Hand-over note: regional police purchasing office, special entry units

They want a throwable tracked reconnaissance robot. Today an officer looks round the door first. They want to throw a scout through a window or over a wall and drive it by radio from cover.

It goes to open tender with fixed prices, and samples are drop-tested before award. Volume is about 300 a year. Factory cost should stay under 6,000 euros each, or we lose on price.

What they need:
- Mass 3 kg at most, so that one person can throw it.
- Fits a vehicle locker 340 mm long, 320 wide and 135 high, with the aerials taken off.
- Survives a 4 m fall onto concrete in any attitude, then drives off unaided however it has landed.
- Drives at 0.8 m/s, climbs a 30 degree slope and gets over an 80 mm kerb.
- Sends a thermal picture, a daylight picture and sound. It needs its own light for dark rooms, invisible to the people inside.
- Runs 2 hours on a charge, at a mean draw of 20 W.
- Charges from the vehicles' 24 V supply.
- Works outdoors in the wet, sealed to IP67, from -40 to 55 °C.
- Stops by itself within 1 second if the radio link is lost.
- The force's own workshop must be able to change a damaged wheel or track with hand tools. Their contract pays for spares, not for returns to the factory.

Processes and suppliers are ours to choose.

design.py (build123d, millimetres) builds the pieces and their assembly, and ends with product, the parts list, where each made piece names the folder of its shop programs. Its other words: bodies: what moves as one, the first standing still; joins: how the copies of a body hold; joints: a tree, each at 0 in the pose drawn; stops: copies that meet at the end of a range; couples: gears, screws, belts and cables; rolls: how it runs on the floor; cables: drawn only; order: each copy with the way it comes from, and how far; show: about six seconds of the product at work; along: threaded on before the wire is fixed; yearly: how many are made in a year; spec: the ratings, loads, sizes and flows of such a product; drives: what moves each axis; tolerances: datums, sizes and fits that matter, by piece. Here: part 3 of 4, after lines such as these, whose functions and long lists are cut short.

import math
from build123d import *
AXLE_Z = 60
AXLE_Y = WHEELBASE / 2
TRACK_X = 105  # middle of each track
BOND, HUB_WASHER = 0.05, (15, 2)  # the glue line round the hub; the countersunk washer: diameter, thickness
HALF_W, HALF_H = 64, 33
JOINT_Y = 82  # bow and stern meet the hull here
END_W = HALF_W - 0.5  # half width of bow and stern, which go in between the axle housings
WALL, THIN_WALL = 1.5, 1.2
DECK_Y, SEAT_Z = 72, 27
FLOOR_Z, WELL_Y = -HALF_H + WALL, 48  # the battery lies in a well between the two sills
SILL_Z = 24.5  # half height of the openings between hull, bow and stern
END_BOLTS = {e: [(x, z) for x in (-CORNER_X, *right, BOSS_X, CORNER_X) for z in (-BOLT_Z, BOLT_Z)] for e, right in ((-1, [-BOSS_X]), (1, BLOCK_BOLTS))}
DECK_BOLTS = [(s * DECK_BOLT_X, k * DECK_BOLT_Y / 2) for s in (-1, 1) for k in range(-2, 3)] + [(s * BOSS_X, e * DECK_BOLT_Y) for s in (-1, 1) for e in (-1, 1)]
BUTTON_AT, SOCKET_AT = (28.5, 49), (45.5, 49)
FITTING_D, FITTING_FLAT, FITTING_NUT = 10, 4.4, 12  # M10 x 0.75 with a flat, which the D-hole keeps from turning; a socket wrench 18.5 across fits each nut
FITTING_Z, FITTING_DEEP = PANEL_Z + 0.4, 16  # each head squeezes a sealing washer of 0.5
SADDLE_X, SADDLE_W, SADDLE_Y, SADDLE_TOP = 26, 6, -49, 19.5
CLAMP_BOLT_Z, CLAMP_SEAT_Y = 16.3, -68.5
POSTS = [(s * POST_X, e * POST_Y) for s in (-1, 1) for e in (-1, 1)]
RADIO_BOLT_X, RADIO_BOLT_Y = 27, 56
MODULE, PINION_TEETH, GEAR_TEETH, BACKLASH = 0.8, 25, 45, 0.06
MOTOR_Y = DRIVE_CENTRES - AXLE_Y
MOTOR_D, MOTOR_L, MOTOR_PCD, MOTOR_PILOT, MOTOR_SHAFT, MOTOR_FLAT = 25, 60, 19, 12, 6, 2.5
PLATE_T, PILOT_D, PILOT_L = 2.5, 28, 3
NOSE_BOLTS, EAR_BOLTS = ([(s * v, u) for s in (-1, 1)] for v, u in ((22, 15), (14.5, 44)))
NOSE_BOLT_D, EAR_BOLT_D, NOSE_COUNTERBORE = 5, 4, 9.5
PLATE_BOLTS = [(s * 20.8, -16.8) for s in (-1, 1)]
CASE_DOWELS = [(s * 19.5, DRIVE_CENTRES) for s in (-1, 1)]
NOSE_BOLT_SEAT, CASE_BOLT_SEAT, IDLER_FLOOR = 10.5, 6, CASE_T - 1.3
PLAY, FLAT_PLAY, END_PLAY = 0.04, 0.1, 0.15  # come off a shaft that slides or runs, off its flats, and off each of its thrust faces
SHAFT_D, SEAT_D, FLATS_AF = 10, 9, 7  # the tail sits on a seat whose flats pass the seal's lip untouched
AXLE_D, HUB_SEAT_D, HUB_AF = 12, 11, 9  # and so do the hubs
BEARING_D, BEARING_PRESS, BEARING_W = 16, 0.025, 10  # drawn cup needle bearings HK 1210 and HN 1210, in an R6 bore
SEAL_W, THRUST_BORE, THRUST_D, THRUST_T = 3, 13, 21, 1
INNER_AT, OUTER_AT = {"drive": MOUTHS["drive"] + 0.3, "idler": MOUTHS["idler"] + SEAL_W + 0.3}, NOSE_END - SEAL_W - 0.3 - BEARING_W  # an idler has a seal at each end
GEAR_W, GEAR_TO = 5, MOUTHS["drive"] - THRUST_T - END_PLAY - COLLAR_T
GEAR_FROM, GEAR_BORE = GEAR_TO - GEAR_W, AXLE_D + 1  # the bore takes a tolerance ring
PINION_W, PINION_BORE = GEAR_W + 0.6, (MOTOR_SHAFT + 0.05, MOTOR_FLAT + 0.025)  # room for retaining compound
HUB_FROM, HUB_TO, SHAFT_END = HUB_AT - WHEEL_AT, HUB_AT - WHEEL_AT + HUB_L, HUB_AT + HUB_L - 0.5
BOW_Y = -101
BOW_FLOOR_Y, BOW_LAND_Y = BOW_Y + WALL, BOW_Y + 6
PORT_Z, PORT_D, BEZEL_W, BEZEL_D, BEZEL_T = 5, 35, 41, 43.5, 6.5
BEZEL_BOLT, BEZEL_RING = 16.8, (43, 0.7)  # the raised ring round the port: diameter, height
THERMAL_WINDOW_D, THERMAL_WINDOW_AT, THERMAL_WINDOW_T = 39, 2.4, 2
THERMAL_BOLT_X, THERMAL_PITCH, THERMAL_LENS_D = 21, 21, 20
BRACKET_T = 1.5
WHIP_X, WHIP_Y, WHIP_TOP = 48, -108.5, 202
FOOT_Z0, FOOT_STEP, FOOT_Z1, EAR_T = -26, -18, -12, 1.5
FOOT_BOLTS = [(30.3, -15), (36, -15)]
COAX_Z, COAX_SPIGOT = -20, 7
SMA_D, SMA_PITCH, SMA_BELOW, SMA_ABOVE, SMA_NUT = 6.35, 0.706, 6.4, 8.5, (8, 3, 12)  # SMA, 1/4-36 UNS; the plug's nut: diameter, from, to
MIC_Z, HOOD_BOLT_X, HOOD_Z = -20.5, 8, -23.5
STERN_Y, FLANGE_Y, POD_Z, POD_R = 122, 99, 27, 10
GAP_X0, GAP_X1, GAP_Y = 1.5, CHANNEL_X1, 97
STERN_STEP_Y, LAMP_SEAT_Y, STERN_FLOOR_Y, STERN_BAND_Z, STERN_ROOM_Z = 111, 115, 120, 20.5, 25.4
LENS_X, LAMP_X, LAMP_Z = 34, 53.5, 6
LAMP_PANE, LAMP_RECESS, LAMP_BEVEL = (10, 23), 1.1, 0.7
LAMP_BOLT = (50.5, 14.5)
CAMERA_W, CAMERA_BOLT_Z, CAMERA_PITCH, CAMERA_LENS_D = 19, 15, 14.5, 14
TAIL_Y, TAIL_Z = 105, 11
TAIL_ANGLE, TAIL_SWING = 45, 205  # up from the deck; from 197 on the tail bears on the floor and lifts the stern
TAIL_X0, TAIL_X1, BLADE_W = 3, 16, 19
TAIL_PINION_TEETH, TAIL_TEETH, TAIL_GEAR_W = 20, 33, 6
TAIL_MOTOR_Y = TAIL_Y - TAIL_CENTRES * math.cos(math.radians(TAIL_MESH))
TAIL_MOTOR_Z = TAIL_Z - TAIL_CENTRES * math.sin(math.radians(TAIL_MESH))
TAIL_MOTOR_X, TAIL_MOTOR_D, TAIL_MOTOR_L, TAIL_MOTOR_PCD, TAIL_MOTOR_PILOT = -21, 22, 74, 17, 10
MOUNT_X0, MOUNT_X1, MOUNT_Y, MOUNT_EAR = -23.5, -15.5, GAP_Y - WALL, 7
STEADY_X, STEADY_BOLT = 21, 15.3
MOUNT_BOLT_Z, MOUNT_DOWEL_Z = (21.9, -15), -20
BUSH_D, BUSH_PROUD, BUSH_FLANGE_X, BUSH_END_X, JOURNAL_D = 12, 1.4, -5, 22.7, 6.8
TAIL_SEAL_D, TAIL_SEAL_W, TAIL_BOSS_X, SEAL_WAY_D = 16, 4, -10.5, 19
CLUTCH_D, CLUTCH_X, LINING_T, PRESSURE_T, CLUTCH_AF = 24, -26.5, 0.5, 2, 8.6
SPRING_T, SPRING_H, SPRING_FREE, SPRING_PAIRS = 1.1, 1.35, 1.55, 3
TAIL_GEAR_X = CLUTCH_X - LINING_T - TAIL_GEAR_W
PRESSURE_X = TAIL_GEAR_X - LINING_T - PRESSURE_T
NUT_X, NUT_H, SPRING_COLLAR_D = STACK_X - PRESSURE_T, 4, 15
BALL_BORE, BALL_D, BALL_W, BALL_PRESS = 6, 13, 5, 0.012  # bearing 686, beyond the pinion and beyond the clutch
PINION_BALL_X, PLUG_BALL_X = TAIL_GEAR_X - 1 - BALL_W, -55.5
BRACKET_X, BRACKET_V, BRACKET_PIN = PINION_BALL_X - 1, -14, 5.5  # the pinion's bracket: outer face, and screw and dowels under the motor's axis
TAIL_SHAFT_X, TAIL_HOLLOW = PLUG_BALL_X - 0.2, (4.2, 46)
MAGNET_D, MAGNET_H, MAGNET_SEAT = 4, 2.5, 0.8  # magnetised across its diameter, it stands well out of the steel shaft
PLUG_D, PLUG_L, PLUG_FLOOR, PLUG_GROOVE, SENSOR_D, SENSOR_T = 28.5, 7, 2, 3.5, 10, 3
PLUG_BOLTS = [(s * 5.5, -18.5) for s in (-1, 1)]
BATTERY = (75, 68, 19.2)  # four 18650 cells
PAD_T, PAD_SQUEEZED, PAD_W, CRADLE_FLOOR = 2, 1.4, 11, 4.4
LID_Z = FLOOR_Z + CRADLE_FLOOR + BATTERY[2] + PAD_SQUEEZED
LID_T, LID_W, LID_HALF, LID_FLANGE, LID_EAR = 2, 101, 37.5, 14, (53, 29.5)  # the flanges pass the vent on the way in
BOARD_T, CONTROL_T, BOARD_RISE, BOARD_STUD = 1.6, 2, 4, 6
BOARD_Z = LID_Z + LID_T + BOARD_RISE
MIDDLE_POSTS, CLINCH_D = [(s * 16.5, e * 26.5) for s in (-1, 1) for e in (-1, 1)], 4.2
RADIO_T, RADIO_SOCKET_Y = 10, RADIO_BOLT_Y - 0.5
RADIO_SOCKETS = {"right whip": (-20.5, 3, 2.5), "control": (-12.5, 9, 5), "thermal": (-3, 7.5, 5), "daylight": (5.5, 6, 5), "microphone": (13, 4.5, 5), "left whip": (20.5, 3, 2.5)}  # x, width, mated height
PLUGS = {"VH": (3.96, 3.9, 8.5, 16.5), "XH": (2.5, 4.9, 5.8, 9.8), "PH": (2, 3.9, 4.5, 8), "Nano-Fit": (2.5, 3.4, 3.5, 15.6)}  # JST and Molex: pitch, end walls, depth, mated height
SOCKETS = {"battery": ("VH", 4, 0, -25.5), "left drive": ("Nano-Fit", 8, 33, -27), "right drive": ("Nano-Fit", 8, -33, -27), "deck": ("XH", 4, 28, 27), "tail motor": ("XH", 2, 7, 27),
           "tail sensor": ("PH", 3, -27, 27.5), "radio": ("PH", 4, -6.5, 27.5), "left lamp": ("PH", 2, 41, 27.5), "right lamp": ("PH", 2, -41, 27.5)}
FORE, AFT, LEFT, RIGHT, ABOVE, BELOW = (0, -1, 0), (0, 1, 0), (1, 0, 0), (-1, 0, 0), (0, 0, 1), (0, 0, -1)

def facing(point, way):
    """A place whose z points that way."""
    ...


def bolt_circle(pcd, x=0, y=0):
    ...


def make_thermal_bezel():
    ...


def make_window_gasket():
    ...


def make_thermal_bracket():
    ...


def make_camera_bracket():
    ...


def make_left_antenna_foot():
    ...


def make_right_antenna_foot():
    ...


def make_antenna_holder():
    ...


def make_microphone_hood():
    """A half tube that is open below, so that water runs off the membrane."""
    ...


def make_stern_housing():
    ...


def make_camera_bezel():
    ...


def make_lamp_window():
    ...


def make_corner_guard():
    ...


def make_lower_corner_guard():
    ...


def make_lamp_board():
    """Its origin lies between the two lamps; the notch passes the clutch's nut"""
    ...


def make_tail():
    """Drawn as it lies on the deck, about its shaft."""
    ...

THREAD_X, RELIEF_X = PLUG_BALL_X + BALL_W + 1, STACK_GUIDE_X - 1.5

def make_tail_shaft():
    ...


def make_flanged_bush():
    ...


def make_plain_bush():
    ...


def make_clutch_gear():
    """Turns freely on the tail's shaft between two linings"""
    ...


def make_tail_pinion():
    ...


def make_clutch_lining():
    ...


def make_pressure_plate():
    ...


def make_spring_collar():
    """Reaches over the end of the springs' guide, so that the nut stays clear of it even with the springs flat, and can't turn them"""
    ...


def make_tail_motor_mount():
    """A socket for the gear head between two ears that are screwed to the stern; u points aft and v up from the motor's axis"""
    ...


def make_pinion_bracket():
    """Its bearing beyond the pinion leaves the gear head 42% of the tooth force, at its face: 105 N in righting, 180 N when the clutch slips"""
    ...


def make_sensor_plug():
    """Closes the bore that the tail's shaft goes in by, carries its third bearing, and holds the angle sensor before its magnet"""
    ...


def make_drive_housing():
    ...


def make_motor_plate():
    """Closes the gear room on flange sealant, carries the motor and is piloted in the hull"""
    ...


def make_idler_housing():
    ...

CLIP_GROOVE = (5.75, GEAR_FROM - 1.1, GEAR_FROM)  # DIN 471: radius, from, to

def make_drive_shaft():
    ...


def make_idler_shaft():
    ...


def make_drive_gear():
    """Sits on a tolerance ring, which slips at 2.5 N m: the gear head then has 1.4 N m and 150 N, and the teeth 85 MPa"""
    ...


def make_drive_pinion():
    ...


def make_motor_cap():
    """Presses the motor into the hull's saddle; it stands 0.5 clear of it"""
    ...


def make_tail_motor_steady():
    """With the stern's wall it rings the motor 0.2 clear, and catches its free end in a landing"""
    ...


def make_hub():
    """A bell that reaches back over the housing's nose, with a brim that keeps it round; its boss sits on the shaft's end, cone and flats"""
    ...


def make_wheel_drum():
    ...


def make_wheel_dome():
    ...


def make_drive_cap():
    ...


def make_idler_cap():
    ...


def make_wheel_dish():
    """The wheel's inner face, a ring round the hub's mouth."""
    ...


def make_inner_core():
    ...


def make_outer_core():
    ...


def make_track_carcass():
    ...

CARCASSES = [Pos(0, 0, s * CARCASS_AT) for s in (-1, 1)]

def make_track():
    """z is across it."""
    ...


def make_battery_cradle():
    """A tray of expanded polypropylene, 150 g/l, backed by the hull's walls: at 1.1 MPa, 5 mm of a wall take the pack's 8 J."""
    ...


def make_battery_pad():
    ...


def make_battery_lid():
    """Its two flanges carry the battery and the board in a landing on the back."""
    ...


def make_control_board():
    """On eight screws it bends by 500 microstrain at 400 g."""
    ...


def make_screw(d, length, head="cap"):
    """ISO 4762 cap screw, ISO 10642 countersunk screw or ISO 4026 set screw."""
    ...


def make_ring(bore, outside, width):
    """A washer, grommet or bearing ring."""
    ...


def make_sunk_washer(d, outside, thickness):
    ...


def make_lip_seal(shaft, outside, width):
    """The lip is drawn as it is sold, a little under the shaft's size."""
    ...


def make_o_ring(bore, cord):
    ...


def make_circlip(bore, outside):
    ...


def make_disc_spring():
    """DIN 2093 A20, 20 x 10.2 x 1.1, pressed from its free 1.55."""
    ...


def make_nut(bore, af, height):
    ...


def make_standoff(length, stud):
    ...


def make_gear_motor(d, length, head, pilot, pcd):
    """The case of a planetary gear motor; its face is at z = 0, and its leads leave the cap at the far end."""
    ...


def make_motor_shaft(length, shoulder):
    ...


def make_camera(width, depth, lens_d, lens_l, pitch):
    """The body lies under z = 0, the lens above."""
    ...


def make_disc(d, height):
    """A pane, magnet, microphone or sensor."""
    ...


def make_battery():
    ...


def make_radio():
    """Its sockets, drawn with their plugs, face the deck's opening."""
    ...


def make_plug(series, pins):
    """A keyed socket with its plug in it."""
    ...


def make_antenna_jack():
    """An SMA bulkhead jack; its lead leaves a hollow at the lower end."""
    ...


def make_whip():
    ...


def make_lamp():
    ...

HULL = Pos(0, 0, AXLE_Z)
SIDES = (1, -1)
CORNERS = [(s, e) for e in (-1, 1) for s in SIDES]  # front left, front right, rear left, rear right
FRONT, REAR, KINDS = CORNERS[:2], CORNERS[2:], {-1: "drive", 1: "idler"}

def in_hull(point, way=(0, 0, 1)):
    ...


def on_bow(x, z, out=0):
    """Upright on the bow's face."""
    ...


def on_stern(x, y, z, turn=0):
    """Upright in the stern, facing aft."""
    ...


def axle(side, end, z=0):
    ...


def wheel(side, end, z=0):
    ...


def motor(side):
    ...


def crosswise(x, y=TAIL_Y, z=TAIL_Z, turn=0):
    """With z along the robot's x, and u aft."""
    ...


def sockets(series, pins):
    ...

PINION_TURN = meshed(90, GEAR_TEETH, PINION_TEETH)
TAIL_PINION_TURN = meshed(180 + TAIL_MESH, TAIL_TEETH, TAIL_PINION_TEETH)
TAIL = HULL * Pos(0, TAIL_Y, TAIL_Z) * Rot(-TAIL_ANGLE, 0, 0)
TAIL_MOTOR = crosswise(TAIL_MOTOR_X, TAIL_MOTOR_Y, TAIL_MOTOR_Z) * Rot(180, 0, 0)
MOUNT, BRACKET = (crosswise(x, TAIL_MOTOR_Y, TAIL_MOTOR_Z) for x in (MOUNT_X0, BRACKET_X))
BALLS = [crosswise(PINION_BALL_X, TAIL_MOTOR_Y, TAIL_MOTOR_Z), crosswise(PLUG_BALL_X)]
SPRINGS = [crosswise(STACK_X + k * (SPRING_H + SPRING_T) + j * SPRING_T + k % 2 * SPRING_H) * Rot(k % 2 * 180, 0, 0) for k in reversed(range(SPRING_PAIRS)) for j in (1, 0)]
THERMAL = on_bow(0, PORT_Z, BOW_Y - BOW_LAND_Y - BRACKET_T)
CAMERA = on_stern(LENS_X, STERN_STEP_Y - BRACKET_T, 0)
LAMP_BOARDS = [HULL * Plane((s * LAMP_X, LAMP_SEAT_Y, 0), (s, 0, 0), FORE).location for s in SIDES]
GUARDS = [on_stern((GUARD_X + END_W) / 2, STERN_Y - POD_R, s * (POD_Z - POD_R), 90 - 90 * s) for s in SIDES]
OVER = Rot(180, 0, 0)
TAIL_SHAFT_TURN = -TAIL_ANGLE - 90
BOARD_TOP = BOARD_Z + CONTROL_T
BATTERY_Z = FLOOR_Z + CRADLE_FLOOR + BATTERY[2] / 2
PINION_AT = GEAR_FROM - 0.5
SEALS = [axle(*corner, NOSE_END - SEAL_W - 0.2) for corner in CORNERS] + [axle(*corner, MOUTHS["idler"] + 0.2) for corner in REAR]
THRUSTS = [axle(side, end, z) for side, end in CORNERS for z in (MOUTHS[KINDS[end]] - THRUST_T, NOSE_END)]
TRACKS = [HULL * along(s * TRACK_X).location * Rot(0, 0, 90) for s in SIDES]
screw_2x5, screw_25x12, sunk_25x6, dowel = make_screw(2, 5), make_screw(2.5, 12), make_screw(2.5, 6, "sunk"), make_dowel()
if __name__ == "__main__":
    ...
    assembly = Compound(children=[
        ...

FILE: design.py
        *[on_bow(x, z, -1.2) * make_screw(2.5, 25) for x, z in END_BOLTS[-1]],  # Bow screw, thread lock
        on_bow(0, PORT_Z) * make_thermal_bezel(),  # Thermal bezel-1
        *[on_bow(s * BEZEL_BOLT, PORT_Z + e * BEZEL_BOLT, BEZEL_T - 2) * make_screw(2, 8) for s, e in CORNERS],  # Bezel screw, thread lock
        on_bow(0, PORT_Z, THERMAL_WINDOW_AT / 2) * make_o_ring(33, 3),  # Window O-ring-1
        on_bow(0, PORT_Z, THERMAL_WINDOW_AT) * make_disc(THERMAL_WINDOW_D, THERMAL_WINDOW_T),  # Thermal window-1
        on_bow(0, PORT_Z, THERMAL_WINDOW_AT + THERMAL_WINDOW_T - 0.05) * make_window_gasket(),  # Window gasket-1
        THERMAL * make_camera(26, 16, THERMAL_LENS_D, 9, THERMAL_PITCH),  # Thermal camera-1
        THERMAL * make_thermal_bracket(),  # Thermal bracket-1
        *[THERMAL * Pos(s * THERMAL_PITCH / 2, s * THERMAL_PITCH / 2, BRACKET_T) * screw_2x5 for s in SIDES],  # Thermal camera screw, thread lock
        *[THERMAL * Pos(s * THERMAL_BOLT_X, 0) * OVER * screw_2x5 for s in SIDES],  # Thermal bracket screw, thread lock
        on_bow(0, MIC_Z, -WALL) * OVER * make_disc(6, 3),  # Microphone-1
        on_bow(0, HOOD_Z) * make_microphone_hood(),  # Microphone hood-1
        *[on_bow(s * HOOD_BOLT_X, HOOD_Z, EAR_T) * screw_2x5 for s in SIDES],  # Hood screw, thread lock
        on_bow(0, 0) * make_left_antenna_foot(),  # Left antenna foot-1
        on_bow(0, 0) * make_right_antenna_foot(),  # Right antenna foot-1
        *[on_bow(s * WHIP_X, COAX_Z, -0.375) * make_o_ring(COAX_SPIGOT, 1) for s in SIDES],  # Foot O-ring
        *[on_bow(s * WHIP_X, COAX_Z, -2) * make_ring(1.2, 4.2, 6) for s in SIDES],  # Coax grommet
        *[on_bow(s * x, z, EAR_T) * screw_2x5 for s in SIDES for x, z in FOOT_BOLTS],  # Foot screw, thread lock
        *[in_hull((s * WHIP_X, WHIP_Y, FOOT_Z1)) * make_antenna_jack() for s in SIDES],  # Antenna jack
        *[in_hull((s * WHIP_X, WHIP_Y, FOOT_Z1)) * make_antenna_holder() for s in SIDES],  # Antenna holder
        *[in_hull((s * WHIP_X, WHIP_Y, FOOT_Z1)) * make_whip() for s in SIDES],  # Whip antenna

        HULL * make_stern_housing(),  # Stern housing-1
        *[on_stern(x, FLANGE_Y, z) * make_screw(2.5, 25) for x, z in END_BOLTS[1]],  # Stern screw, thread lock
        on_stern(LENS_X, STERN_Y, 0) * make_camera_bezel(),  # Camera bezel-1
        on_stern(LENS_X, STERN_Y - 0.6, 0) * make_disc(CAMERA_LENS_D, 1),  # Camera window-1
        CAMERA * make_camera(CAMERA_W, 10, CAMERA_LENS_D, 11, CAMERA_PITCH),  # Daylight camera-1
        CAMERA * make_camera_bracket(),  # Camera bracket-1
        *[CAMERA * Pos(s * CAMERA_PITCH / 2, s * CAMERA_PITCH / 2, BRACKET_T) * screw_2x5 for s in SIDES],  # Camera screw, thread lock
        *[CAMERA * Pos(0, s * CAMERA_BOLT_Z) * OVER * screw_2x5 for s in SIDES],  # Camera bracket screw, thread lock
        *[on_stern(s * LAMP_X, STERN_Y - LAMP_RECESS, 0) * make_lamp_window() for s in SIDES],  # Lamp window
        *[place * make_lamp_board() for place in LAMP_BOARDS],  # Lamp board
        *[place * Pos(0, s * LAMP_Z) * OVER * make_lamp() for place in LAMP_BOARDS for s in SIDES],  # Infrared LED
        *[place * Pos(LAMP_BOLT[0] - LAMP_X, LAMP_BOLT[1], BOARD_T) * screw_2x5 for place in LAMP_BOARDS],  # Lamp screw, thread lock
        GUARDS[0] * make_corner_guard(),  # Corner guard-1
        GUARDS[1] * make_lower_corner_guard(),  # Lower corner guard-1

        TAIL * make_tail(),  # Tail-1
        TAIL * facing(((TAIL_X0 + TAIL_X1) / 2, (FLATS_AF - FLAT_PLAY) / 2 + 4, 0), AFT) * make_screw(4, 4, "set"),  # Tail set screw, thread lock-1

        crosswise(0, turn=TAIL_SHAFT_TURN) * make_tail_shaft(),  # Tail shaft-1
        crosswise(BUSH_FLANGE_X) * make_flanged_bush(),  # Flanged bush-1
        crosswise(GAP_X1 - BUSH_PROUD) * make_plain_bush(),  # Plain bush-1
        crosswise(BUSH_FLANGE_X - 1 - TAIL_SEAL_W) * make_lip_seal(SHAFT_D, TAIL_SEAL_D, TAIL_SEAL_W),  # Tail lip seal-1
        crosswise(TAIL_GEAR_X) * make_clutch_gear(),  # Clutch gear-1
        *[crosswise(x - LINING_T) * make_clutch_lining() for x in (CLUTCH_X, TAIL_GEAR_X)],  # Clutch lining
        crosswise(PRESSURE_X, turn=-TAIL_ANGLE) * make_pressure_plate(),  # Pressure plate-1
        *[place * make_disc_spring() for place in SPRINGS],  # Disc spring
        crosswise(NUT_X, turn=-TAIL_ANGLE) * make_spring_collar(),  # Spring collar-1
        crosswise(NUT_X - NUT_H) * make_nut(8, 13, NUT_H),  # Clutch nut, thread lock-1
        crosswise(TAIL_SHAFT_X + MAGNET_SEAT - MAGNET_H) * make_disc(MAGNET_D, MAGNET_H),  # Sensor magnet-1
        crosswise(PLUG_FLOOR - END_W) * make_disc(SENSOR_D, SENSOR_T),  # Tail angle encoder-1
        crosswise(-END_W) * make_sensor_plug(),  # Sensor plug-1
        crosswise(PLUG_GROOVE + 1 - END_W) * make_o_ring(26, 1.5),  # Plug O-ring-1
        *[crosswise(-END_W) * Pos(u, v) * OVER * make_screw(2, 5, "sunk") for u, v in PLUG_BOLTS],  # Plug screw, thread lock
        TAIL_MOTOR * make_gear_motor(TAIL_MOTOR_D, TAIL_MOTOR_L, 40, TAIL_MOTOR_PILOT, TAIL_MOTOR_PCD),  # Tail gear motor-1
        TAIL_MOTOR * Rot(0, 0, -TAIL_PINION_TURN) * make_motor_shaft(TAIL_MOTOR_X - PINION_BALL_X, TAIL_MOTOR_X - CLUTCH_X),  # Tail motor shaft-1
        crosswise(TAIL_GEAR_X - 0.5, TAIL_MOTOR_Y, TAIL_MOTOR_Z, TAIL_PINION_TURN) * make_tail_pinion(),  # Tail pinion-1
        MOUNT * make_tail_motor_mount(),  # Tail motor mount-1
        *[MOUNT * Pos(u, v) * OVER * sunk_25x6 for u, v in bolt_circle(TAIL_MOTOR_PCD)],  # Tail motor screw, thread lock
        *[in_hull(((MOUNT_X0 + MOUNT_X1) / 2, MOUNT_Y - MOUNT_EAR, z), FORE) * screw_25x12 for z in MOUNT_BOLT_Z],  # Mount screw, thread lock
        in_hull(((MOUNT_X0 + MOUNT_X1) / 2, MOUNT_Y + 3.5, MOUNT_DOWEL_Z), FORE) * dowel,  # Mount dowel-1
        BRACKET * make_pinion_bracket(),  # Pinion bracket-1
        BRACKET * Pos(0, BRACKET_V, 3.5) * OVER * make_screw(3, 20),  # Bracket screw, thread lock-1
        *[MOUNT * Pos(s * BRACKET_PIN, BRACKET_V, -2.5) * dowel for s in SIDES],  # Bracket dowel
        *[place * make_ring(BALL_BORE, 8.2, BALL_W) for place in BALLS],  # Bearing inner ring
        *[place * make_ring(8.6, BALL_D, BALL_W) for place in BALLS],  # Bearing outer ring
        crosswise(STEADY_X, TAIL_MOTOR_Y, TAIL_MOTOR_Z, -90) * make_tail_motor_steady(),  # Tail motor steady-1
        *[in_hull((STEADY_X, MOUNT_Y - MOUNT_EAR, TAIL_MOTOR_Z + s * STEADY_BOLT), FORE) * screw_25x12 for s in SIDES],  # Steady screw, thread lock

        *[axle(*corner) * make_drive_housing() for corner in FRONT],  # Drive housing
        *[axle(*corner) * make_motor_plate() for corner in FRONT],  # Motor plate
        *[axle(*corner) * make_idler_housing() for corner in REAR],  # Idler housing
        *[axle(*corner, CASE_BOLT_SEAT) * Pos(v, u) * make_screw(EAR_BOLT_D, 12) for corner in CORNERS for v, u in EAR_BOLTS],  # Housing screw, thread lock
        *[axle(*corner, NOSE_BOLT_SEAT) * Pos(v, u) * make_screw(NOSE_BOLT_D, 18) for corner in CORNERS for v, u in NOSE_BOLTS],  # Long housing screw, thread lock
        *[axle(*corner) * Pos(v, u) * OVER * make_screw(2.5, 8, "sunk") for corner in FRONT for v, u in PLATE_BOLTS],  # Plate screw, thread lock
        *[axle(*corner, 0.2) * Pos(v, u) * dowel for corner in FRONT for v, u in CASE_DOWELS],  # Housing dowel
        *[motor(s) * Pos(0, 0, -0.575) * make_o_ring(PILOT_D, 1.5) for s in SIDES],  # Pilot O-ring
        *[motor(s) * make_gear_motor(MOTOR_D, MOTOR_L, 24, MOTOR_PILOT, MOTOR_PCD) for s in SIDES],  # Drive gear motor
        *[motor(s) * Rot(0, 0, PINION_TURN) * make_motor_shaft(PINION_AT + PINION_W + 0.4, PINION_AT) for s in SIDES],  # Drive motor shaft
        *[motor(s) * Pos(0, 0, PINION_AT) * Rot(0, 0, PINION_TURN) * make_drive_pinion() for s in SIDES],  # Drive pinion
        *[motor(s) * Pos(u, v, PLATE_T) * sunk_25x6 for s in SIDES for u, v in bolt_circle(MOTOR_PCD)],  # Drive motor screw, thread lock
        *[motor(s) * Pos(0, 0, SADDLE_X - HALF_W) * make_motor_cap() for s in SIDES],  # Motor cap
        *[in_hull((s * SADDLE_X, CLAMP_SEAT_Y, e * CLAMP_BOLT_Z), FORE) * screw_25x12 for s in SIDES for e in (-1, 1)],  # Cap screw, thread lock
        *[axle(*corner, GEAR_FROM) * make_drive_gear() for corner in FRONT],  # Drive gear
        *[axle(*corner, GEAR_FROM) * make_ring(AXLE_D - 0.03, GEAR_BORE + 0.03, GEAR_W) for corner in FRONT],  # Tolerance ring
        *[axle(*corner, GEAR_FROM - 1) * make_circlip(2 * CLIP_GROOVE[0], 15) for corner in FRONT],  # Gear circlip
        *[axle(*corner) * make_drive_shaft() for corner in FRONT],  # Drive shaft
        *[axle(*corner) * make_idler_shaft() for corner in REAR],  # Idler shaft
        *[axle(side, end, INNER_AT[KINDS[end]]) * make_ring(AXLE_D + 0.03, BEARING_D, BEARING_W) for side, end in CORNERS],  # Inner needle bearing
        *[axle(*corner, OUTER_AT) * make_ring(AXLE_D + 0.03, BEARING_D, BEARING_W) for corner in CORNERS],  # Outer needle bearing
        *[place * make_lip_seal(AXLE_D, BEARING_D, SEAL_W) for place in SEALS],  # Axle lip seal
        *[place * make_ring(THRUST_BORE, THRUST_D, THRUST_T) for place in THRUSTS],  # Thrust washer

        *[wheel(*corner) * make_hub() for corner in CORNERS],  # Hub
        *[wheel(*corner) * make_wheel_drum() for corner in CORNERS],  # Wheel drum
        *[wheel(*corner) * make_wheel_dish() for corner in CORNERS],  # Wheel dish
        *[wheel(*corner) * make_inner_core() for corner in CORNERS],  # Inner wheel core
        *[wheel(*corner) * make_outer_core() for corner in CORNERS],  # Outer wheel core
        *[wheel(*corner) * make_wheel_dome() for corner in CORNERS],  # Wheel dome
        *[wheel(*corner) * make_drive_cap() for corner in FRONT],  # Drive wheel cap
        *[wheel(*corner) * make_idler_cap() for corner in REAR],  # Idler wheel cap
        *[wheel(*corner, HUB_TO) * make_sunk_washer(5, *HUB_WASHER) for corner in CORNERS],  # Wheel washer
        *[wheel(*corner, HUB_TO + HUB_WASHER[1]) * make_screw(5, 10, "sunk") for corner in CORNERS],  # Wheel screw, thread lock
        *[place * make_track() for place in TRACKS],  # Track
        *[place * side * make_track_carcass() for place in TRACKS for side in CARCASSES],  # Track carcass

        in_hull((0, 0, FLOOR_Z)) * make_battery_cradle(),  # Battery cradle-1
        *[in_hull((0, e * (BATTERY[1] - PAD_W - 3) / 2, LID_Z - PAD_T)) * make_battery_pad() for e in (-1, 1)],  # Battery pad
        in_hull((0, 0, BATTERY_Z)) * make_battery(),  # Battery-1
        in_hull((0, 0, LID_Z)) * make_battery_lid(),  # Battery lid-1
        *[in_hull((x, y, -SILL_Z)) * make_standoff(LID_Z + SILL_Z, 5) for x, y in POSTS],  # Lid standoff
        *[in_hull((x, y, LID_Z + LID_T)) * make_standoff(BOARD_RISE, BOARD_STUD) for x, y in POSTS],  # Board standoff
        *[in_hull((x, y, LID_Z)) * make_ring(2.5, CLINCH_D, LID_T + BOARD_RISE) for x, y in MIDDLE_POSTS],  # Clinch standoff
        in_hull((0, 0, BOARD_Z)) * make_control_board(),  # Control board-1
        *[in_hull((x, y, BOARD_TOP)) * make_screw(2.5, 5) for x, y in POSTS + MIDDLE_POSTS],  # Board screw, thread lock
        *[in_hull((x, y, BOARD_TOP)) * make_plug(series, pins) for series, pins, x, y in sockets("VH", 4)],  # Battery plug
        *[in_hull((x, y, BOARD_TOP)) * make_plug(series, pins) for series, pins, x, y in sockets("XH", 4)],  # Deck plug
        *[in_hull((x, y, BOARD_TOP)) * make_plug(series, pins) for series, pins, x, y in sockets("Nano-Fit", 8)],  # Drive plug
        *[in_hull((x, y, BOARD_TOP)) * make_plug(series, pins) for series, pins, x, y in sockets("XH", 2)],  # Tail motor plug
        *[in_hull((x, y, BOARD_TOP)) * make_plug(series, pins) for series, pins, x, y in sockets("PH", 2)],  # Lamp plug
        *[in_hull((x, y, BOARD_TOP)) * make_plug(series, pins) for series, pins, x, y in sockets("PH", 3)],  # Sensor lead plug
        *[in_hull((x, y, BOARD_TOP)) * make_plug(series, pins) for series, pins, x, y in sockets("PH", 4)],  # Radio plug
        in_hull((0, RADIO_BOLT_Y, -SILL_Z)) * make_radio(),  # Radio module-1
        *[in_hull((s * RADIO_BOLT_X, RADIO_BOLT_Y, 3 - SILL_Z)) * make_screw(2.5, 8) for s in SIDES],  # Radio screw, thread lock
    ])


# ---------------------------------------------------------------- product
BLACK_ANODISED, NYLON, RUBBER = "#303134 anodised aluminium", "#3a3b3e plastic", "black rubber"
MADE = {  # material, finish
    ("aluminium 6061-T6", BLACK_ANODISED): ["Deck", "Bow housing", "Stern housing", "Thermal bezel", "Camera bezel", "Left antenna foot", "Right antenna foot", "Sensor plug"],
    ("aluminium 6061-T6", "aluminium"): ["Motor cap", "Tail motor mount", "Tail motor steady", "Pinion bracket"],
    ("aluminium 7075-T6", BLACK_ANODISED): ["Hull", "Tail", "Drive housing", "Idler housing", "Motor plate", "Hub", "Drive gear"],
    ("aluminium 5052-H32", "aluminium"): ["Thermal bracket", "Camera bracket", "Battery lid"],
    ("case-hardening steel 16MnCr5", "nickel"): ["Drive shaft", "Idler shaft"],
    ("stainless steel 420", "stainless steel"): ["Tail shaft"],
    ("stainless steel 304", "stainless steel"): ["Pressure plate", "Spring collar"],
    ("alloy steel 42CrMo4", "blackened steel"): ["Drive pinion", "Clutch gear", "Tail pinion"],
    ("phosphor bronze", "bronze"): ["Flanged bush", "Plain bush", "Clutch lining"],
    ("ABS", NYLON): ["Antenna holder"],
    ("TPU", "#232426 plastic"): ["Wheel drum"],
    ("TPU", NYLON): ["Wheel dish", "Wheel dome", "Drive wheel cap", "Idler wheel cap"],
    ("PA12", NYLON): ["Microphone hood"],
    ("PC", "clear"): ["Lamp window"],
    ("rubber EPDM", RUBBER): ["Track", "Corner guard", "Lower corner guard", "Tail pad"],
    ("silicone", RUBBER): ["Deck gasket", "End gasket", "Window gasket"],
    ("foam", "dark grey plastic"): ["Battery cradle", "Battery pad", "Inner wheel core", "Outer wheel core"],
    ("FR4", "green plastic"): ["Control board", "Lamp board"],
}
SCREWS = {"Deck": "ISO10642 M2.5x10", "Bow": "ISO4762 M2.5x25", "Stern": "ISO4762 M2.5x25", "Bezel": "ISO4762 M2x8", "Thermal camera": "ISO4762 M2x5", "Thermal bracket": "ISO4762 M2x5",
          "Hood": "ISO4762 M2x5", "Foot": "ISO4762 M2x5", "Camera": "ISO4762 M2x5", "Camera bracket": "ISO4762 M2x5", "Lamp": "ISO4762 M2x5", "Tail set": "ISO4026 M4x4",
          "Plug": "ISO10642 M2x5", "Tail motor": "ISO10642 M2.5x6", "Mount": "ISO4762 M2.5x12", "Bracket": "ISO4762 M3x20", "Housing": "ISO4762 M4x12", "Long housing": "ISO4762 M5x18",
          "Plate": "ISO10642 M2.5x8", "Drive motor": "ISO10642 M2.5x6", "Cap": "ISO4762 M2.5x12", "Steady": "ISO4762 M2.5x12", "Wheel": "ISO10642 M5x10", "Board": "ISO4762 M2.5x5", "Radio": "ISO4762 M2.5x8"}
# 1 N m at a wheel is 26 mN m and 1.8 A at 8,060 rpm; 4.5 N m at the tail is 2.9 N m at its gear head, and the clutch's 5.2 N m at most are 3.35
DRIVE_MOTOR = "planetary gear motor 25 mm, brushless with Hall sensors, 14.4 V 25 W, 28:1, head for 1 N m and 1.5 briefly"
TAIL_GEAR_MOTOR = "planetary gear motor 22 mm, 14.4 V 12 W brushed with suppression capacitors, 531:1, high-torque head for 3.4 N m and 3.8 briefly"


def thread(d, pitch, z0, z1, male=False, at=(0, 0)):
    return {"male": male, "d": d, "pitch": pitch, "from": [*at, z0], "to": [*at, z1]}


def bought(name, material, finish, grams, **more):
    return {"bought": name, "material": material, "finish": finish, "grams": grams, **more}


def copies(name, *numbers):
    return [f"{name}-{k}" for k in numbers]


def screws(kind, first, last=None):
    return copies(f"{kind} screw, thread lock", *range(first, (last or first) + 1))


def put(names, way=None, travel=30):
    step = {"put": [names] if isinstance(names, str) else names}
    return {**step, "from": list(way), "travel": travel} if way else step


def group(name, *steps):
    return {"group": name, "steps": list(steps)}


pieces = {name: {"folder": name.lower().replace(" ", "_"), "material": material, "finish": finish} for (material, finish), names in MADE.items() for name in names}
pieces["Tail shaft"]["threads"] = [thread(8, 1, THREAD_X, RELIEF_X, male=True)]
for name, side in (("Left antenna foot", 1), ("Right antenna foot", -1)):
    pieces[name]["threads"] = [{"male": False, "d": SMA_D, "pitch": SMA_PITCH, "from": [side * WHIP_X, FOOT_Z1, BOW_Y - WHIP_Y], "to": [side * WHIP_X, FOOT_Z1 - 8.8, BOW_Y - WHIP_Y]}]
pieces |= {f"{kind} screw, thread lock": {"bought": size, "material": "stainless steel 304", "finish": "blackened steel"} for kind, size in SCREWS.items()}
for kind in ("Housing", "Long housing"):  # class 12.9, black zinc flake; a torque wrench sets the M4 to 4.5 N m and the M5 to 9 N m
    pieces[f"{kind} screw, thread lock"]["material"] = "alloy steel 42CrMo4"
pieces |= {name: {"bought": "ISO2338 2.5x6", "material": "stainless steel 304"} for name in ("End dowel", "Housing dowel", "Mount dowel", "Bracket dowel")}
pieces |= {name: {"bought": f"ORING {size}", "material": "rubber EPDM"} for name, size in (("Window O-ring", "33x3"), ("Foot O-ring", "7x1"), ("Plug O-ring", "26x1.5"), ("Pilot O-ring", "28x1.5"))}
pieces |= {name: bought(f"{kind} keyed plug and socket", "PA6", "white plastic", grams) for name, kind, grams in (
    ("Battery plug", "JST VH 4-way 10 A", 2.6), ("Deck plug", "JST XH 4-way 3 A", 0.8), ("Drive plug", "Molex Nano-Fit 8-way 6.5 A latching", 2.4), ("Tail motor plug", "JST XH 2-way 3 A", 0.5),
    ("Lamp plug", "JST PH 2-way 2 A", 0.3), ("Sensor lead plug", "JST PH 3-way 2 A", 0.4), ("Radio plug", "JST PH 4-way 2 A", 0.5))}
pieces |= {
    "Drive gear motor": bought(DRIVE_MOTOR, "steel", "steel", 118, threads=[thread(2.5, 0.45, 0, -5, at=at) for at in bolt_circle(MOTOR_PCD)]),
    "Drive motor shaft": bought(DRIVE_MOTOR, "steel", "steel", 4),
    "Tail gear motor": bought(TAIL_GEAR_MOTOR, "steel", "steel", 139, threads=[thread(2.5, 0.45, 0, -5, at=at) for at in bolt_circle(TAIL_MOTOR_PCD)]),
    "Tail motor shaft": bought(TAIL_GEAR_MOTOR, "steel", "steel", 5),
    "Bearing inner ring": {"bought": "BEARING 686", "material": "stainless steel 420", "grams": 0.9},  # ZZ, shielded on both sides
    "Bearing outer ring": {"bought": "BEARING 686", "material": "stainless steel 420", "grams": 1.8},
    "Inner needle bearing": bought("drawn cup needle bearing HK 1210, 12 x 16 x 10, C0 6.2 kN", "bearing steel 100Cr6", "steel", 4.6),
    # It lies under the track's middle and takes a landing alone: the static safety is 4.5 flat, 3 on the end, and 2.4 on the end at -40 C
    "Outer needle bearing": bought("full complement drawn cup needle bearing HN 1210, 12 x 16 x 10, C0 13.4 kN", "bearing steel 100Cr6", "steel", 5.3),
    "Thrust washer": bought("polymer thrust washer 13 x 21 x 1, 80 MPa", "PA6-GF30", "dark grey plastic", 0.3),
    "Tolerance ring": bought("tolerance ring 12 x 13 x 5, slips at 2.5 N m", "stainless spring steel 301", "steel", 0.35),
    "Clinch standoff": {"bought": "STANDOFF M2.5x6"},
    "Gear circlip": bought("DIN 471 circlip 12 x 1", "stainless spring steel 301", "steel", 0.5, flexible=True),
    "Axle lip seal": bought("rotary lip seal 12 x 16 x 3, low-temperature grade", "rubber NBR", RUBBER, 0.6),
    "Tail lip seal": bought("rotary lip seal 10 x 16 x 4, low-temperature grade", "rubber NBR", RUBBER, 1),
    "Wheel washer": bought("solid countersunk washer M5, 15 x 2", "aluminium", BLACK_ANODISED, 0.6),
    "Track carcass": bought("endless woven polyester belt 16 x 0.5, 710 long, semi-elastic, dipped for EPDM, 40 N at 1% when run in", "webbing", "black fabric", 5),
    "Disc spring": bought("DIN 2093 disc spring A20, 20 x 10.2 x 1.1, free height 1.55", "spring steel", "blackened steel", 2),
    "Clutch nut, thread lock": {"bought": "ISO4035 M8x1", "material": "stainless steel 304"},
    "Sensor magnet": bought("diametrically magnetised disc magnet 4 x 2.5, N45SH, nickel-plated", "neodymium", "nickel", 0.24),
    "Tail angle encoder": bought("potted magnetic absolute encoder 10 mm, 3.3 V", "PBT-GF30", "black plastic", 1),
    "Thermal camera": bought("thermal camera core 384 x 288, 17 um, 5.6 mm lens, 5 V 1 W, for -40 to 80 C", "aluminium", "black paint", 24, threads=[thread(2, 0.4, 0, -4.5, at=(s * THERMAL_PITCH / 2,) * 2) for s in SIDES]),
    "Daylight camera": bought("1/3 inch CCD camera 720 x 576, M12 lens of 4 mm, 5 V 0.6 W, for -40 to 80 C", "aluminium", "black paint", 9, threads=[thread(2, 0.4, 0, -4.5, at=(s * CAMERA_PITCH / 2,) * 2) for s in SIDES]),
    "Thermal window": bought("germanium window 39 x 2, carbon coated", "glass", "#26272a paint", 12.7),
    "Camera window": bought("toughened glass window 14 x 1, coated", "glass", "#7a2a26 paint", 0.4),
    "Infrared LED": bought("infrared LED 4.8 mm straw hat, 940 nm, 1.3 V 70 mA", "PC", "#34489a plastic", 0.3),
    "Microphone": bought("electret microphone 6 mm with waterproof membrane", "aluminium", "aluminium", 0.3),
    "Coax grommet": bought("grommet sleeve 1.2 x 4.2 x 6", "silicone", RUBBER, 0.1),
    "Whip antenna": bought("whip antenna of coated nickel-titanium wire with SMA plug, 50 ohm", "titanium grade 2", "black plastic", 5,
                           threads=[thread(SMA_D, SMA_PITCH, SMA_NUT[1], SMA_ABOVE)]),
    "Antenna jack": bought("sealed SMA bulkhead jack with 1.13 coaxial lead and U.FL plug", "stainless steel 304", "stainless steel", 2.5,
                           threads=[thread(SMA_D, SMA_PITCH, 0, -SMA_BELOW, male=True), thread(SMA_D, SMA_PITCH, 1.6, SMA_ABOVE, male=True)]),
    "Radio module": bought("video and control radio module with two coaxial antenna sockets, 5 V 3 W, for -40 to 85 C", "aluminium", "aluminium", 22),
    "Battery": bought("lithium-ion battery 14.4 V 3.4 Ah, 4 x 18650 wide-temperature cells for discharge from -40 to 85 C, with protection board and two thermistors", "PET", "blue plastic", 200),
    "Power button": bought("sealed push button switch M10 with flat, latching, IP67, 24 V 0.1 A", "aluminium", BLACK_ANODISED, 4, threads=[thread(FITTING_D, 0.75, 0, -7, male=True)]),
    "Charging socket": bought("sealed charging socket M10 with flat and cap, IP67, 2 A", "aluminium", BLACK_ANODISED, 5, threads=[thread(FITTING_D, 0.75, 0, -7, male=True)]),
    "Sealing washer": bought("sealing washer 10 x 14 x 0.5", "silicone", RUBBER, 0.04),
    "Panel nut": bought("panel nut M10 x 0.75, 12 across flats", "aluminium", "aluminium", 0.3, threads=[thread(FITTING_D, 0.75, 0, 2)]),
    "Vent": bought("membrane vent M6 x 0.75, IP67", "PA6", "black plastic", 0.5, threads=[thread(6, 0.75, 0, -4.5, male=True)]),
    "Vent nut": bought("panel nut M6 x 0.75", "aluminium", "aluminium", 0.2, threads=[thread(6, 0.75, 0, 2)]),
    "Lid standoff": bought("hexagon standoff M2.5 x 18, male and female", "aluminium", "aluminium", 0.8, threads=[thread(2.5, 0.45, 0, -5, male=True), thread(2.5, 0.45, LID_Z + SILL_Z, LID_Z + SILL_Z - 6.5)]),
    "Board standoff": bought("hexagon standoff M2.5 x 4, male and female", "stainless steel 304", "stainless steel", 0.6, threads=[thread(2.5, 0.45, 0, -BOARD_STUD, male=True), thread(2.5, 0.45, BOARD_RISE, 0.6)]),
}

WHEELS = ["left drive", "right drive", "left idler", "right idler"]
GUARD_COPIES = ["Corner guard-1", "Lower corner guard-1"]
PLUG_COPIES = ["Battery plug-1", "Deck plug-1", *copies("Drive plug", 1, 2), "Tail motor plug-1", *copies("Lamp plug", 1, 2), "Sensor lead plug-1", "Radio plug-1"]
# The clutch runs in the gears' grease, bronze on steel. Before it is fitted it is run in, and its nut is set until a torque wrench breaks it away at 4.8 to 5.2 N m, whatever the friction.
# At 0.15 that is 2 faces x 0.15 x 1850 N x 9 mm; the springs cover 0.1 to 0.2. It slides on at 3.7 N m, and righting takes 2.9.
# Until it slips, gear and linings turn with the tail
CLUTCH = ["Clutch lining-1", "Clutch gear-1", "Clutch lining-2", "Pressure plate-1", *copies("Disc spring", *range(1, 2 * SPRING_PAIRS + 1)), "Spring collar-1", "Clutch nut, thread lock-1", "Sensor magnet-1"]
bodies = {"frame": ["Hull-1"], "tail": ["Tail-1", "Tail shaft-1", *screws("Tail set", 1), *CLUTCH, "Bearing inner ring-2"], "tail pinion": ["Tail motor shaft-1", "Tail pinion-1", "Bearing inner ring-1"]}
joints = [{"name": "tail", "type": "hinge", "on": "frame", "moves": "tail", "at": [0, TAIL_Y, AXLE_Z + TAIL_Z], "axis": list(RIGHT), "range": [-TAIL_ANGLE, TAIL_SWING - TAIL_ANGLE]},
          {"name": "tail pinion", "type": "hinge", "on": "frame", "moves": "tail pinion", "at": [0, TAIL_MOTOR_Y, AXLE_Z + TAIL_MOTOR_Z], "axis": list(RIGHT)}]
couples = [{"follows": "tail pinion", "drive": "tail", "ratio": -TAIL_TEETH / TAIL_PINION_TEETH, "between": ["Tail pinion-1", "Clutch gear-1"]}]
drives = [{"joint": "tail", "by": ["Tail gear motor-1", "Tail motor shaft-1"], "rated": 4.5, "peak": 5, "speed": 72}]
# Pinions sit on their shaft's flat with retaining compound; the jacks go in with thread sealant. Of each plug only the socket is soldered
joins = [["Tail pad-1", "Deck-1", "glue"], ["Microphone-1", "Bow housing-1", "glue"], ["Camera bezel-1", "Stern housing-1", "glue"], ["Camera window-1", "Camera bezel-1", "glue"],
         ["Flanged bush-1", "Stern housing-1", "press"], ["Plain bush-1", "Stern housing-1", "press"], ["Tail lip seal-1", "Stern housing-1", "press"], ["Mount dowel-1", "Stern housing-1", "press"],
         ["Sensor magnet-1", "Tail shaft-1", "glue"], ["Tail angle encoder-1", "Sensor plug-1", "glue"], ["Tail pinion-1", "Tail motor shaft-1", "glue"],
         ["Bearing inner ring-1", "Tail motor shaft-1", "press"], ["Bearing outer ring-1", "Pinion bracket-1", "press"], ["Bearing inner ring-2", "Tail shaft-1", "press"], ["Battery cradle-1", "Hull-1", "glue"],
         *[[pad, "Battery lid-1", "glue"] for pad in copies("Battery pad", 1, 2)], *[[standoff, "Battery lid-1", "press"] for standoff in copies("Clinch standoff", 1, 2, 3, 4)],
         *[[dowel, "Tail motor mount-1", "press"] for dowel in copies("Bracket dowel", 1, 2)],
         *[[plug, "Control board-1", "solder"] for plug in PLUG_COPIES], *[[dowel, "Hull-1", "press"] for dowel in copies("End dowel", 1, 2, 3, 4)]]
axle_units, wheel_units = [], []
for k, (name, (side, end)) in enumerate(zip(WHEELS, CORNERS), 1):
    n, driven, outward, inward = (k - 1) % 2 + 1, end < 0, (side, 0, 0), (-side, 0, 0)
    kind = "Drive" if driven else "Idler"
    housing, shaft, cap = f"{kind} housing-{n}", f"{kind} shaft-{n}", f"{kind} wheel cap-{n}"
    hub, drum, dish, dome, washer, inner_core, outer_core, inner, outer, seal = (f"{piece}-{k}" for piece in (
        "Hub", "Wheel drum", "Wheel dish", "Wheel dome", "Wheel washer", "Inner wheel core", "Outer wheel core", "Inner needle bearing", "Outer needle bearing", "Axle lip seal"))
    thrusts = copies("Thrust washer", 2 * k - 1, 2 * k)
    bodies[name] = [shaft, hub, drum, dish, dome, cap, inner_core, outer_core, washer, *screws("Wheel", k)]
    joints.append({"name": name, "type": "hinge", "on": "frame", "moves": name, "at": [side * TRACK_X, end * AXLE_Y, AXLE_Z], "axis": list(LEFT)})
    # the skin's four pieces are bonded with polyurethane adhesive
    joins += [[dish, drum, "glue"], [dome, drum, "glue"], [cap, dome, "glue"], [inner_core, drum, "press"], [outer_core, drum, "press"],
              *[[piece, hub, "glue"] for piece in (dish, cap, inner_core, outer_core)], *[[ring, housing, "press"] for ring in (inner, outer, seal)]]
    steps = [put(housing), put(inner, inward), put(outer, outward), put(seal, outward)]
    if driven:
        gear, ring, clip, case, output, pinion, plate = (f"{piece}-{n}" for piece in ("Drive gear", "Tolerance ring", "Gear circlip", "Drive gear motor", "Drive motor shaft", "Drive pinion", "Motor plate"))
        dowels = copies("Housing dowel", 2 * n - 1, 2 * n)
        bodies[name] += [gear, ring, clip]
        bodies[f"{name} pinion"] = [output, pinion]
        joints.append({"name": f"{name} pinion", "type": "hinge", "on": "frame", "moves": f"{name} pinion", "at": [side * HALF_W, MOTOR_Y, AXLE_Z], "axis": list(LEFT)})
        couples += [{"follows": f"{name} pinion", "drive": name, "ratio": -GEAR_TEETH / PINION_TEETH, "between": [pinion, gear]},
                    {"follows": WHEELS[k + 1], "drive": name, "between": [f"Wheel drum-{k + 2}", drum], "belt": f"Track-{n}"}]
        drives.append({"joint": name, "by": [case, output], "rated": 1, "peak": 1.6, "speed": 960})  # the driver's 2.9 A set the peak
        joins += [[pinion, output, "glue"], [ring, shaft, "press"], [gear, ring, "press"], *[[dowel, housing, "press"] for dowel in dowels]]
        joins.append([plate, housing, "glue"])  # flange sealant, which parts again; the screws hold the plate
        steps += [group(f"{name} shaft", put(shaft), put(ring, inward), put(gear, inward), put(clip, inward), put(thrusts[0], outward, 55)), put(f"@{name} shaft", inward, 65), put(dowels, inward),
                  group(f"{name} motor", put(plate), put([case, output], inward), put(screws("Drive motor", 4 * n - 3, 4 * n), outward), put(pinion, outward), put(f"Pilot O-ring-{n}", inward, 70)),
                  put(f"@{name} motor", inward), put(screws("Plate", 2 * n - 1, 2 * n), inward)]
    else:
        joins.append([f"Axle lip seal-{k + 2}", housing, "press"])
        steps += [put(f"Axle lip seal-{k + 2}", inward), group(f"{name} shaft", put(shaft), put(thrusts[0], outward, 55)), put(f"@{name} shaft", inward, 65)]
    axle_units += [group(f"{name} axle", *steps), put(f"@{name} axle", outward, 80), put(screws("Housing", 2 * k - 1, 2 * k) + screws("Long housing", 2 * k - 1, 2 * k), outward)]
    wheel_units += [group(f"{name} wheel", put(hub), put(dish, inward), put(inner_core, outward, 50), put(drum, outward, 60), put(outer_core, outward),
                          put(dome, outward), put(cap, outward)),
                    put(thrusts[1], outward), put(f"@{name} wheel", outward, 60), put(washer, outward), put(screws("Wheel", k), outward, 40)]
for n, hand in enumerate(("Left", "Right"), 1):
    joins += [[f"Coax grommet-{n}", f"{hand} antenna foot-1", "press"], [f"Whip antenna-{n}", f"Antenna holder-{n}", "glue"],
              *[[f"Track-{n}", carcass, "overmould"] for carcass in copies("Track carcass", 2 * n - 1, 2 * n)],
              [f"Lamp window-{n}", "Stern housing-1", "glue"], [GUARD_COPIES[n - 1], "Stern housing-1", "glue"],
              *[[led, f"Lamp board-{n}", "solder"] for led in copies("Infrared LED", 2 * n - 1, 2 * n)]]

LAMP_WAYS = {1: [[0, -45, 0]], 2: [[0, -4.5, 0], [0, -1, -3.2], [0, -40, 0]]}  # the right board goes in under the tail's shaft
lamps = [[group(f"lamp {n}", put(f"Lamp board-{n}"), put(copies("Infrared LED", 2 * n - 1, 2 * n), AFT)), {"put": [f"@lamp {n}"], "path": way}, put(screws("Lamp", n), FORE, 45)] for n, way in LAMP_WAYS.items()]
bow = group(
    "bow", put("Bow housing-1"), put("Microphone-1", AFT),
    group("thermal camera", put("Thermal bracket-1"), put("Thermal camera-1", AFT), put(screws("Thermal camera", 1, 2), FORE)), put("@thermal camera", AFT), put(screws("Thermal bracket", 1, 2), AFT),
    group("thermal port", put("Thermal bezel-1"), put("Window gasket-1", AFT), put("Thermal window-1", AFT), put("Window O-ring-1", AFT)), put("@thermal port", FORE), put(screws("Bezel", 1, 4), FORE),
    put("Microphone hood-1", FORE), put(screws("Hood", 1, 2), FORE), put(copies("Foot O-ring", 1, 2), FORE), put(["Left antenna foot-1", "Right antenna foot-1"], FORE), put(screws("Foot", 1, 4), FORE),
    put(copies("Antenna jack", 1, 2), ABOVE, 55), put(copies("Coax grommet", 1, 2), AFT))
stern = group(
    "stern", put("Stern housing-1"), {"put": ["Plain bush-1"], "path": [[-8, 0, 0], [0, 30, 0]]}, put("Flanged bush-1", RIGHT, 75), put("Tail lip seal-1", RIGHT, 70), put("Mount dowel-1", FORE),
    put(copies("Lamp window", 1, 2), AFT), put(GUARD_COPIES, AFT),
    *lamps[0], group("camera port", put("Camera bezel-1"), put("Camera window-1", FORE)), put("@camera port", AFT),
    group("daylight camera", put("Camera bracket-1"), put("Daylight camera-1", FORE), put(screws("Camera", 1, 2), AFT)), put("@daylight camera", FORE, 45), put(screws("Camera bracket", 1, 2), FORE, 40),
    put("Tail-1", (0, 1, 1), 40), group("clutch", put("Tail shaft-1"), *[put(copy, RIGHT) for copy in CLUTCH]),
    put("@clutch", RIGHT, 95), put(screws("Tail set", 1), (0, 1, -1)),
    group("tail motor", put("Tail motor mount-1"), put(copies("Bracket dowel", 1, 2), RIGHT), put(["Tail gear motor-1", "Tail motor shaft-1"], LEFT), put(screws("Tail motor", 1, 4), RIGHT), put("Tail pinion-1", RIGHT),
          group("pinion bracket", put("Pinion bracket-1"), put(["Bearing inner ring-1", "Bearing outer ring-1"], LEFT)), put("@pinion bracket", RIGHT), put(screws("Bracket", 1), RIGHT)),
    put("@tail motor", FORE), put(screws("Mount", 1, 2), FORE), put("Tail motor steady-1", FORE), put(screws("Steady", 1, 2), FORE),
    *lamps[1], put(["Bearing inner ring-2", "Bearing outer ring-2"], RIGHT),
    group("sensor", put("Sensor plug-1"), put("Plug O-ring-1", LEFT), put("Tail angle encoder-1", LEFT)), put("@sensor", RIGHT), put(screws("Plug", 1, 2), RIGHT))

order = [
    put("Hull-1"), put(copies("End dowel", 1, 2), FORE), put(copies("End dowel", 3, 4), AFT), put("Vent-1", RIGHT), put("Vent nut-1", LEFT, 10), *axle_units,
    put(copies("Motor cap", 1, 2), FORE), put(screws("Cap", 1, 4), FORE), put("Radio module-1", AFT, 40), put(screws("Radio", 1, 2), ABOVE, 65),
    put("Battery cradle-1", ABOVE, 70), put("Battery-1", ABOVE, 70), put(copies("Lid standoff", 1, 2, 3, 4), ABOVE, 70),
    group("lid", put("Battery lid-1"), put(copies("Clinch standoff", 1, 2, 3, 4), BELOW), put(copies("Battery pad", 1, 2), BELOW)), put("@lid", ABOVE, 50), put(copies("Board standoff", 1, 2, 3, 4), ABOVE, 50),
    group("control board", put("Control board-1"), put(PLUG_COPIES, ABOVE)), put("@control board", ABOVE, 45), put(screws("Board", 1, 8), ABOVE, 45),
    put("End gasket-1", FORE), bow, put("@bow", FORE), put(screws("Bow", 1, 8), FORE), put("End gasket-2", AFT), stern, put("@stern", AFT), put(screws("Stern", 1, len(END_BOLTS[1])), AFT, 50),
    put("Deck gasket-1", ABOVE, 10),
    group("deck", put("Deck-1"), put(["Tail pad-1", *copies("Sealing washer", 1, 2)], ABOVE), put(["Power button-1", "Charging socket-1"], ABOVE),
          put(copies("Panel nut", 1, 2), BELOW)), put("@deck", ABOVE, 20), put(screws("Deck", 1, len(DECK_BOLTS)), ABOVE, 15),
    *wheel_units,
    *[step for n, way in enumerate((LEFT, RIGHT), 1) for step in (group(f"track {n}", put(copies("Track carcass", 2 * n - 1, 2 * n)), put(f"Track-{n}", way, 70)), put(f"@track {n}", way, 70))],
    *[step for n in (1, 2) for step in (group(f"whip {n}", put(f"Antenna holder-{n}"), put(f"Whip antenna-{n}", BELOW, 220)), put(f"@whip {n}", ABOVE, 50))]]


def cable(d, finish, *points):
    """Through (place in the hull, direction) pairs."""
    return {"d": d, "finish": finish, "through": [["frame", [x, y, AXLE_Z + z], list(way)] for (x, y, z), way in points]}


def pair(d, *points, colours=("red", "black")):
    """Two wires side by side."""
    return [cable(d, f"{colour} plastic", *(((x + s * d / 2, y, z), way) for (x, y, z), way in points)) for s, colour in zip(SIDES, colours)]


def into(socket, aside=0):
    series, _, x, y = SOCKETS[socket]
    return (x + aside, y, BOARD_TOP + PLUGS[series][3]), BELOW


def into_radio(socket, aside=0):
    x, _, height = RADIO_SOCKETS[socket]
    return (x + aside, RADIO_SOCKET_Y, RADIO_T + height - SILL_Z), BELOW


def drive_lead(s, name, d, finish, k):
    """The k-th wire leaves the motor's end face, so that it passes the hull's bore ahead of the motor, and rises in the gap between the two motors."""
    series, pins, plug_x, plug_y = SOCKETS[name]
    y, x, aside, high = MOTOR_Y + s * (0.7 + 1.3 * k), HALF_W - MOTOR_L, PLUGS[series][0] * (k - (pins - 1) / 2), 21 + k / 3
    return cable(d, finish, ((s * x, y, 2), (-s, 0, 0)), ((s * (x - 3.3 * d), y, 2 + 3.3 * d), ABOVE), ((s * (x - 3.3 * d), y, 12), ABOVE), ((s * 4, -47, high), (s, 1.2, 0)),
                 ((plug_x + aside, plug_y - 6, high + 2), AFT), into(name, aside))


# Supply: the battery gives 14.4 V and 10 A at most, through a 10 A fuse and the MOSFET main switch, which the power button shuts.
# Charging: 24 V from the socket, through a 2 A fuse and a blocking diode, to a charger chip that gives 16.7 V and 1.5 A, and only while the pack's first thermistor reads 0 to 40 C.
# Heat: at 20 W, 12 W stay inside, and the body sheds 1.2 W/K. In air of 55 C the hull has 65, the air in it 68, and the cells, with their own 0.4 W behind foam, 72 of the 85 that they bear.
# The controller reads the second thermistor: from 77 C in the cells it throttles drives and lamps, and at 82 C it stops them; the radio stays on.
# Rails: 14.4 V, 7.3 A peak, for the three motor drivers; 5 V, 2 A, from a step-down converter, for radio, cameras and lamps; 3.3 V, 0.3 A, for controller, inertial sensor and encoders.
# Drive motors: a three-phase driver each, limited to 2.9 A, by three phase wires and five for the Hall sensors. Tail motor: a bridge, limited to 1.5 A, by two wires.
# Tail encoder: an analogue input, by a three-core lead. Lamp boards: a MOSFET on 5 V, by two-core leads. Radio: 5 V and a serial port, by four wires.
# Cameras and microphone: supply and signal from the radio, by a screened lead each. Whips: a coaxial lead each. 0.5 s after the link is lost, the controller's watchdog shuts the tail's driver, brakes the wheels and holds them by their Hall sensors.
# Each wire (mm2, diameter) lies within what its contact crimps:
#   phases 0.5, 1.3 in Nano-Fit contacts for 22-20 AWG, and Hall wires 0.14, 1.1 in those for 26-24 AWG
#   battery 1.25, 2.2 in SVH-41T, and thermistors 0.33, 1.8 in SVH-21T, both for diameters of 1.7 to 3
#   charging socket and tail motor 0.33, 1.5, and button 0.14, 1.1 in SXH-001T, for 0.08 to 0.33 and 0.9 to 1.9
#   lamps and radio 0.2, 1.1 in SPH-002T, for 0.05 to 0.22 and 0.9 to 1.5; the encoder's cores 0.05, 0.55 in SPH-004T, for 0.03 to 0.08 and 0.5 to 0.9
# Every lead lies above motors and board, and is plugged in from above through the deck's opening; the deck's own lead has a loop that lets it lie beside the hull.
# The plugs at the cameras, and the dabs of silicone that stake each lead to the hull, are not drawn
DECK_LOOP = lambda z: [((46, 22, z), FORE), ((46, -6, z), FORE), ((37, -15, z), RIGHT), ((28, -6, z), AFT), ((28, 17, z - 1), AFT)]
cables = [
    *[wire for d, x, colours in ((2.2, -4, ("black", "red")), (1.8, 4, ("white", "white"))) for wire in pair(
        d, ((x, -BATTERY[1] / 2, -17), FORE), ((x, -42, -9), ABOVE), ((x, -42, 16), ABOVE), ((x, -33.5, 25), AFT), into("battery", x), colours=colours)],
    *pair(1.5, ((*SOCKET_AT, FITTING_Z - FITTING_DEEP), BELOW), ((46, 43.5, 11), FORE), *DECK_LOOP(20), into("deck", -2.5)),
    *pair(1.1, ((*BUTTON_AT, FITTING_Z - FITTING_DEEP), BELOW), ((29, 44.5, 12), FORE), ((37, 34, 19), (1, -1, 0.8)), *DECK_LOOP(23), into("deck", 2.5)),
    *[drive_lead(s, name, d, f"{colour} plastic", k) for s, name in zip(SIDES, WHEELS) for k, (d, colour) in enumerate([(1.3, "red"), (1.3, "black"), (1.3, "white")] + [(1.1, "grey")] * 5)],
    *pair(1.5, ((TAIL_MOTOR_X + TAIL_MOTOR_L - 2.5, TAIL_MOTOR_Y - TAIL_MOTOR_D / 2 + 1.5, TAIL_MOTOR_Z), FORE), ((32, 60, 7), (-1, -0.5, 0)), ((8, 35, 17), FORE), into("tail motor")),
    cable(1.6, "grey plastic", ((PLUG_FLOOR + SENSOR_T / 2 - END_W, TAIL_Y - SENSOR_D / 2, TAIL_Z), FORE), ((-54.8, 94.5, TAIL_Z), LEFT), ((-48.5, 87, TAIL_Z), FORE), ((-44, 64, 12), FORE), ((-28, 34, 15), (0.2, -1, 0)), into("tail sensor")),
    *[wire for s, name in zip(SIDES, ("left lamp", "right lamp")) for wire in pair(
        1.1, ((s * 49, LAMP_SEAT_Y - BOARD_T, 0), FORE), ((s * 50, 96, -8), FORE), ((s * 49, 72, -8), FORE), ((s * 41, 33, 13.5), FORE), into(name))],
    *[wire for x, colours in ((2, ("red", "black")), (-2, ("white", "white"))) for wire in pair(
        1.1, (into_radio("control", x)[0], ABOVE), ((x - 10, 46, 8), (0.1, -1, 1.2)), ((x - 6.5, 35, 16), FORE), into("radio", x), colours=colours)],
    cable(2, "black plastic", ((-9, BOW_LAND_Y + BRACKET_T + 16, 15.5), AFT), ((-11, -60, 18), AFT), ((-12, -30, 21), AFT), ((-5, 44, 20), AFT), ((-3, RADIO_SOCKET_Y, 8), BELOW), into_radio("thermal")),
    cable(1.6, "black plastic", ((LENS_X, STERN_STEP_Y - BRACKET_T - 10, -7), FORE), ((33, 80, -9), FORE), ((17, 66, -5), (-1, -0.5, 0.6)), ((8, 60, 1), (-0.5, -1, 0)), into_radio("daylight")),
    cable(1.2, "black plastic", ((0, BOW_FLOOR_Y + 3, MIC_Z), AFT), ((10, -86, -16), (1, 0.2, 0.6)), ((16, -82, 0), ABOVE), ((15, -70, 16), AFT), ((13, -30, 20), AFT), ((13, 44, 20), AFT),
          ((13, RADIO_SOCKET_Y, 8), BELOW), into_radio("microphone")),
    *[cable(1.13, "grey plastic", ((s * WHIP_X, WHIP_Y, COAX_Z + 3.6), BELOW), ((s * WHIP_X, WHIP_Y + 3.6, COAX_Z), AFT), ((s * WHIP_X, -91, COAX_Z), AFT), ((s * 46, -82, -8), ABOVE), ((s * 44, -68, 17), AFT),
            ((s * 36, -40, 25), (-s * 0.4, 1, 0)), ((s * 20.5, 10, 24), AFT), ((s * 20.5, 42, 13), (0, 1, -0.8)), into_radio(name)) for s, name in zip(SIDES, ("left whip", "right whip"))],
]

# Raceways are h5 and the cups' bores R6. The thrust faces leave a wheel 0.2 to 0.5 of end play, and the sides leave bow and stern 0.3 to 0.7 to each axle housing.
RACE_AT, THRUST_AT = OUTER_AT + BEARING_W / 2, (BEARING_D + THRUST_D) / 4
tolerances = {name: {"general": "ISO 2768-mK", "features": [{"at": [s * half, y, HALF_H - 4], "place": 0.1} for s in SIDES]}
              for name, half, y in (("Hull", HALF_W, DECK_Y + 5), ("Bow housing", END_W, -JOINT_Y - 10), ("Stern housing", END_W, JOINT_Y + 10))}
tolerances["Tail shaft"] = {"general": "ISO 2768-fH", "features": [{"at": [0, BALL_BORE / 2, PLUG_BALL_X + BALL_W / 2], "size": "js5", "ra": 0.4}]}
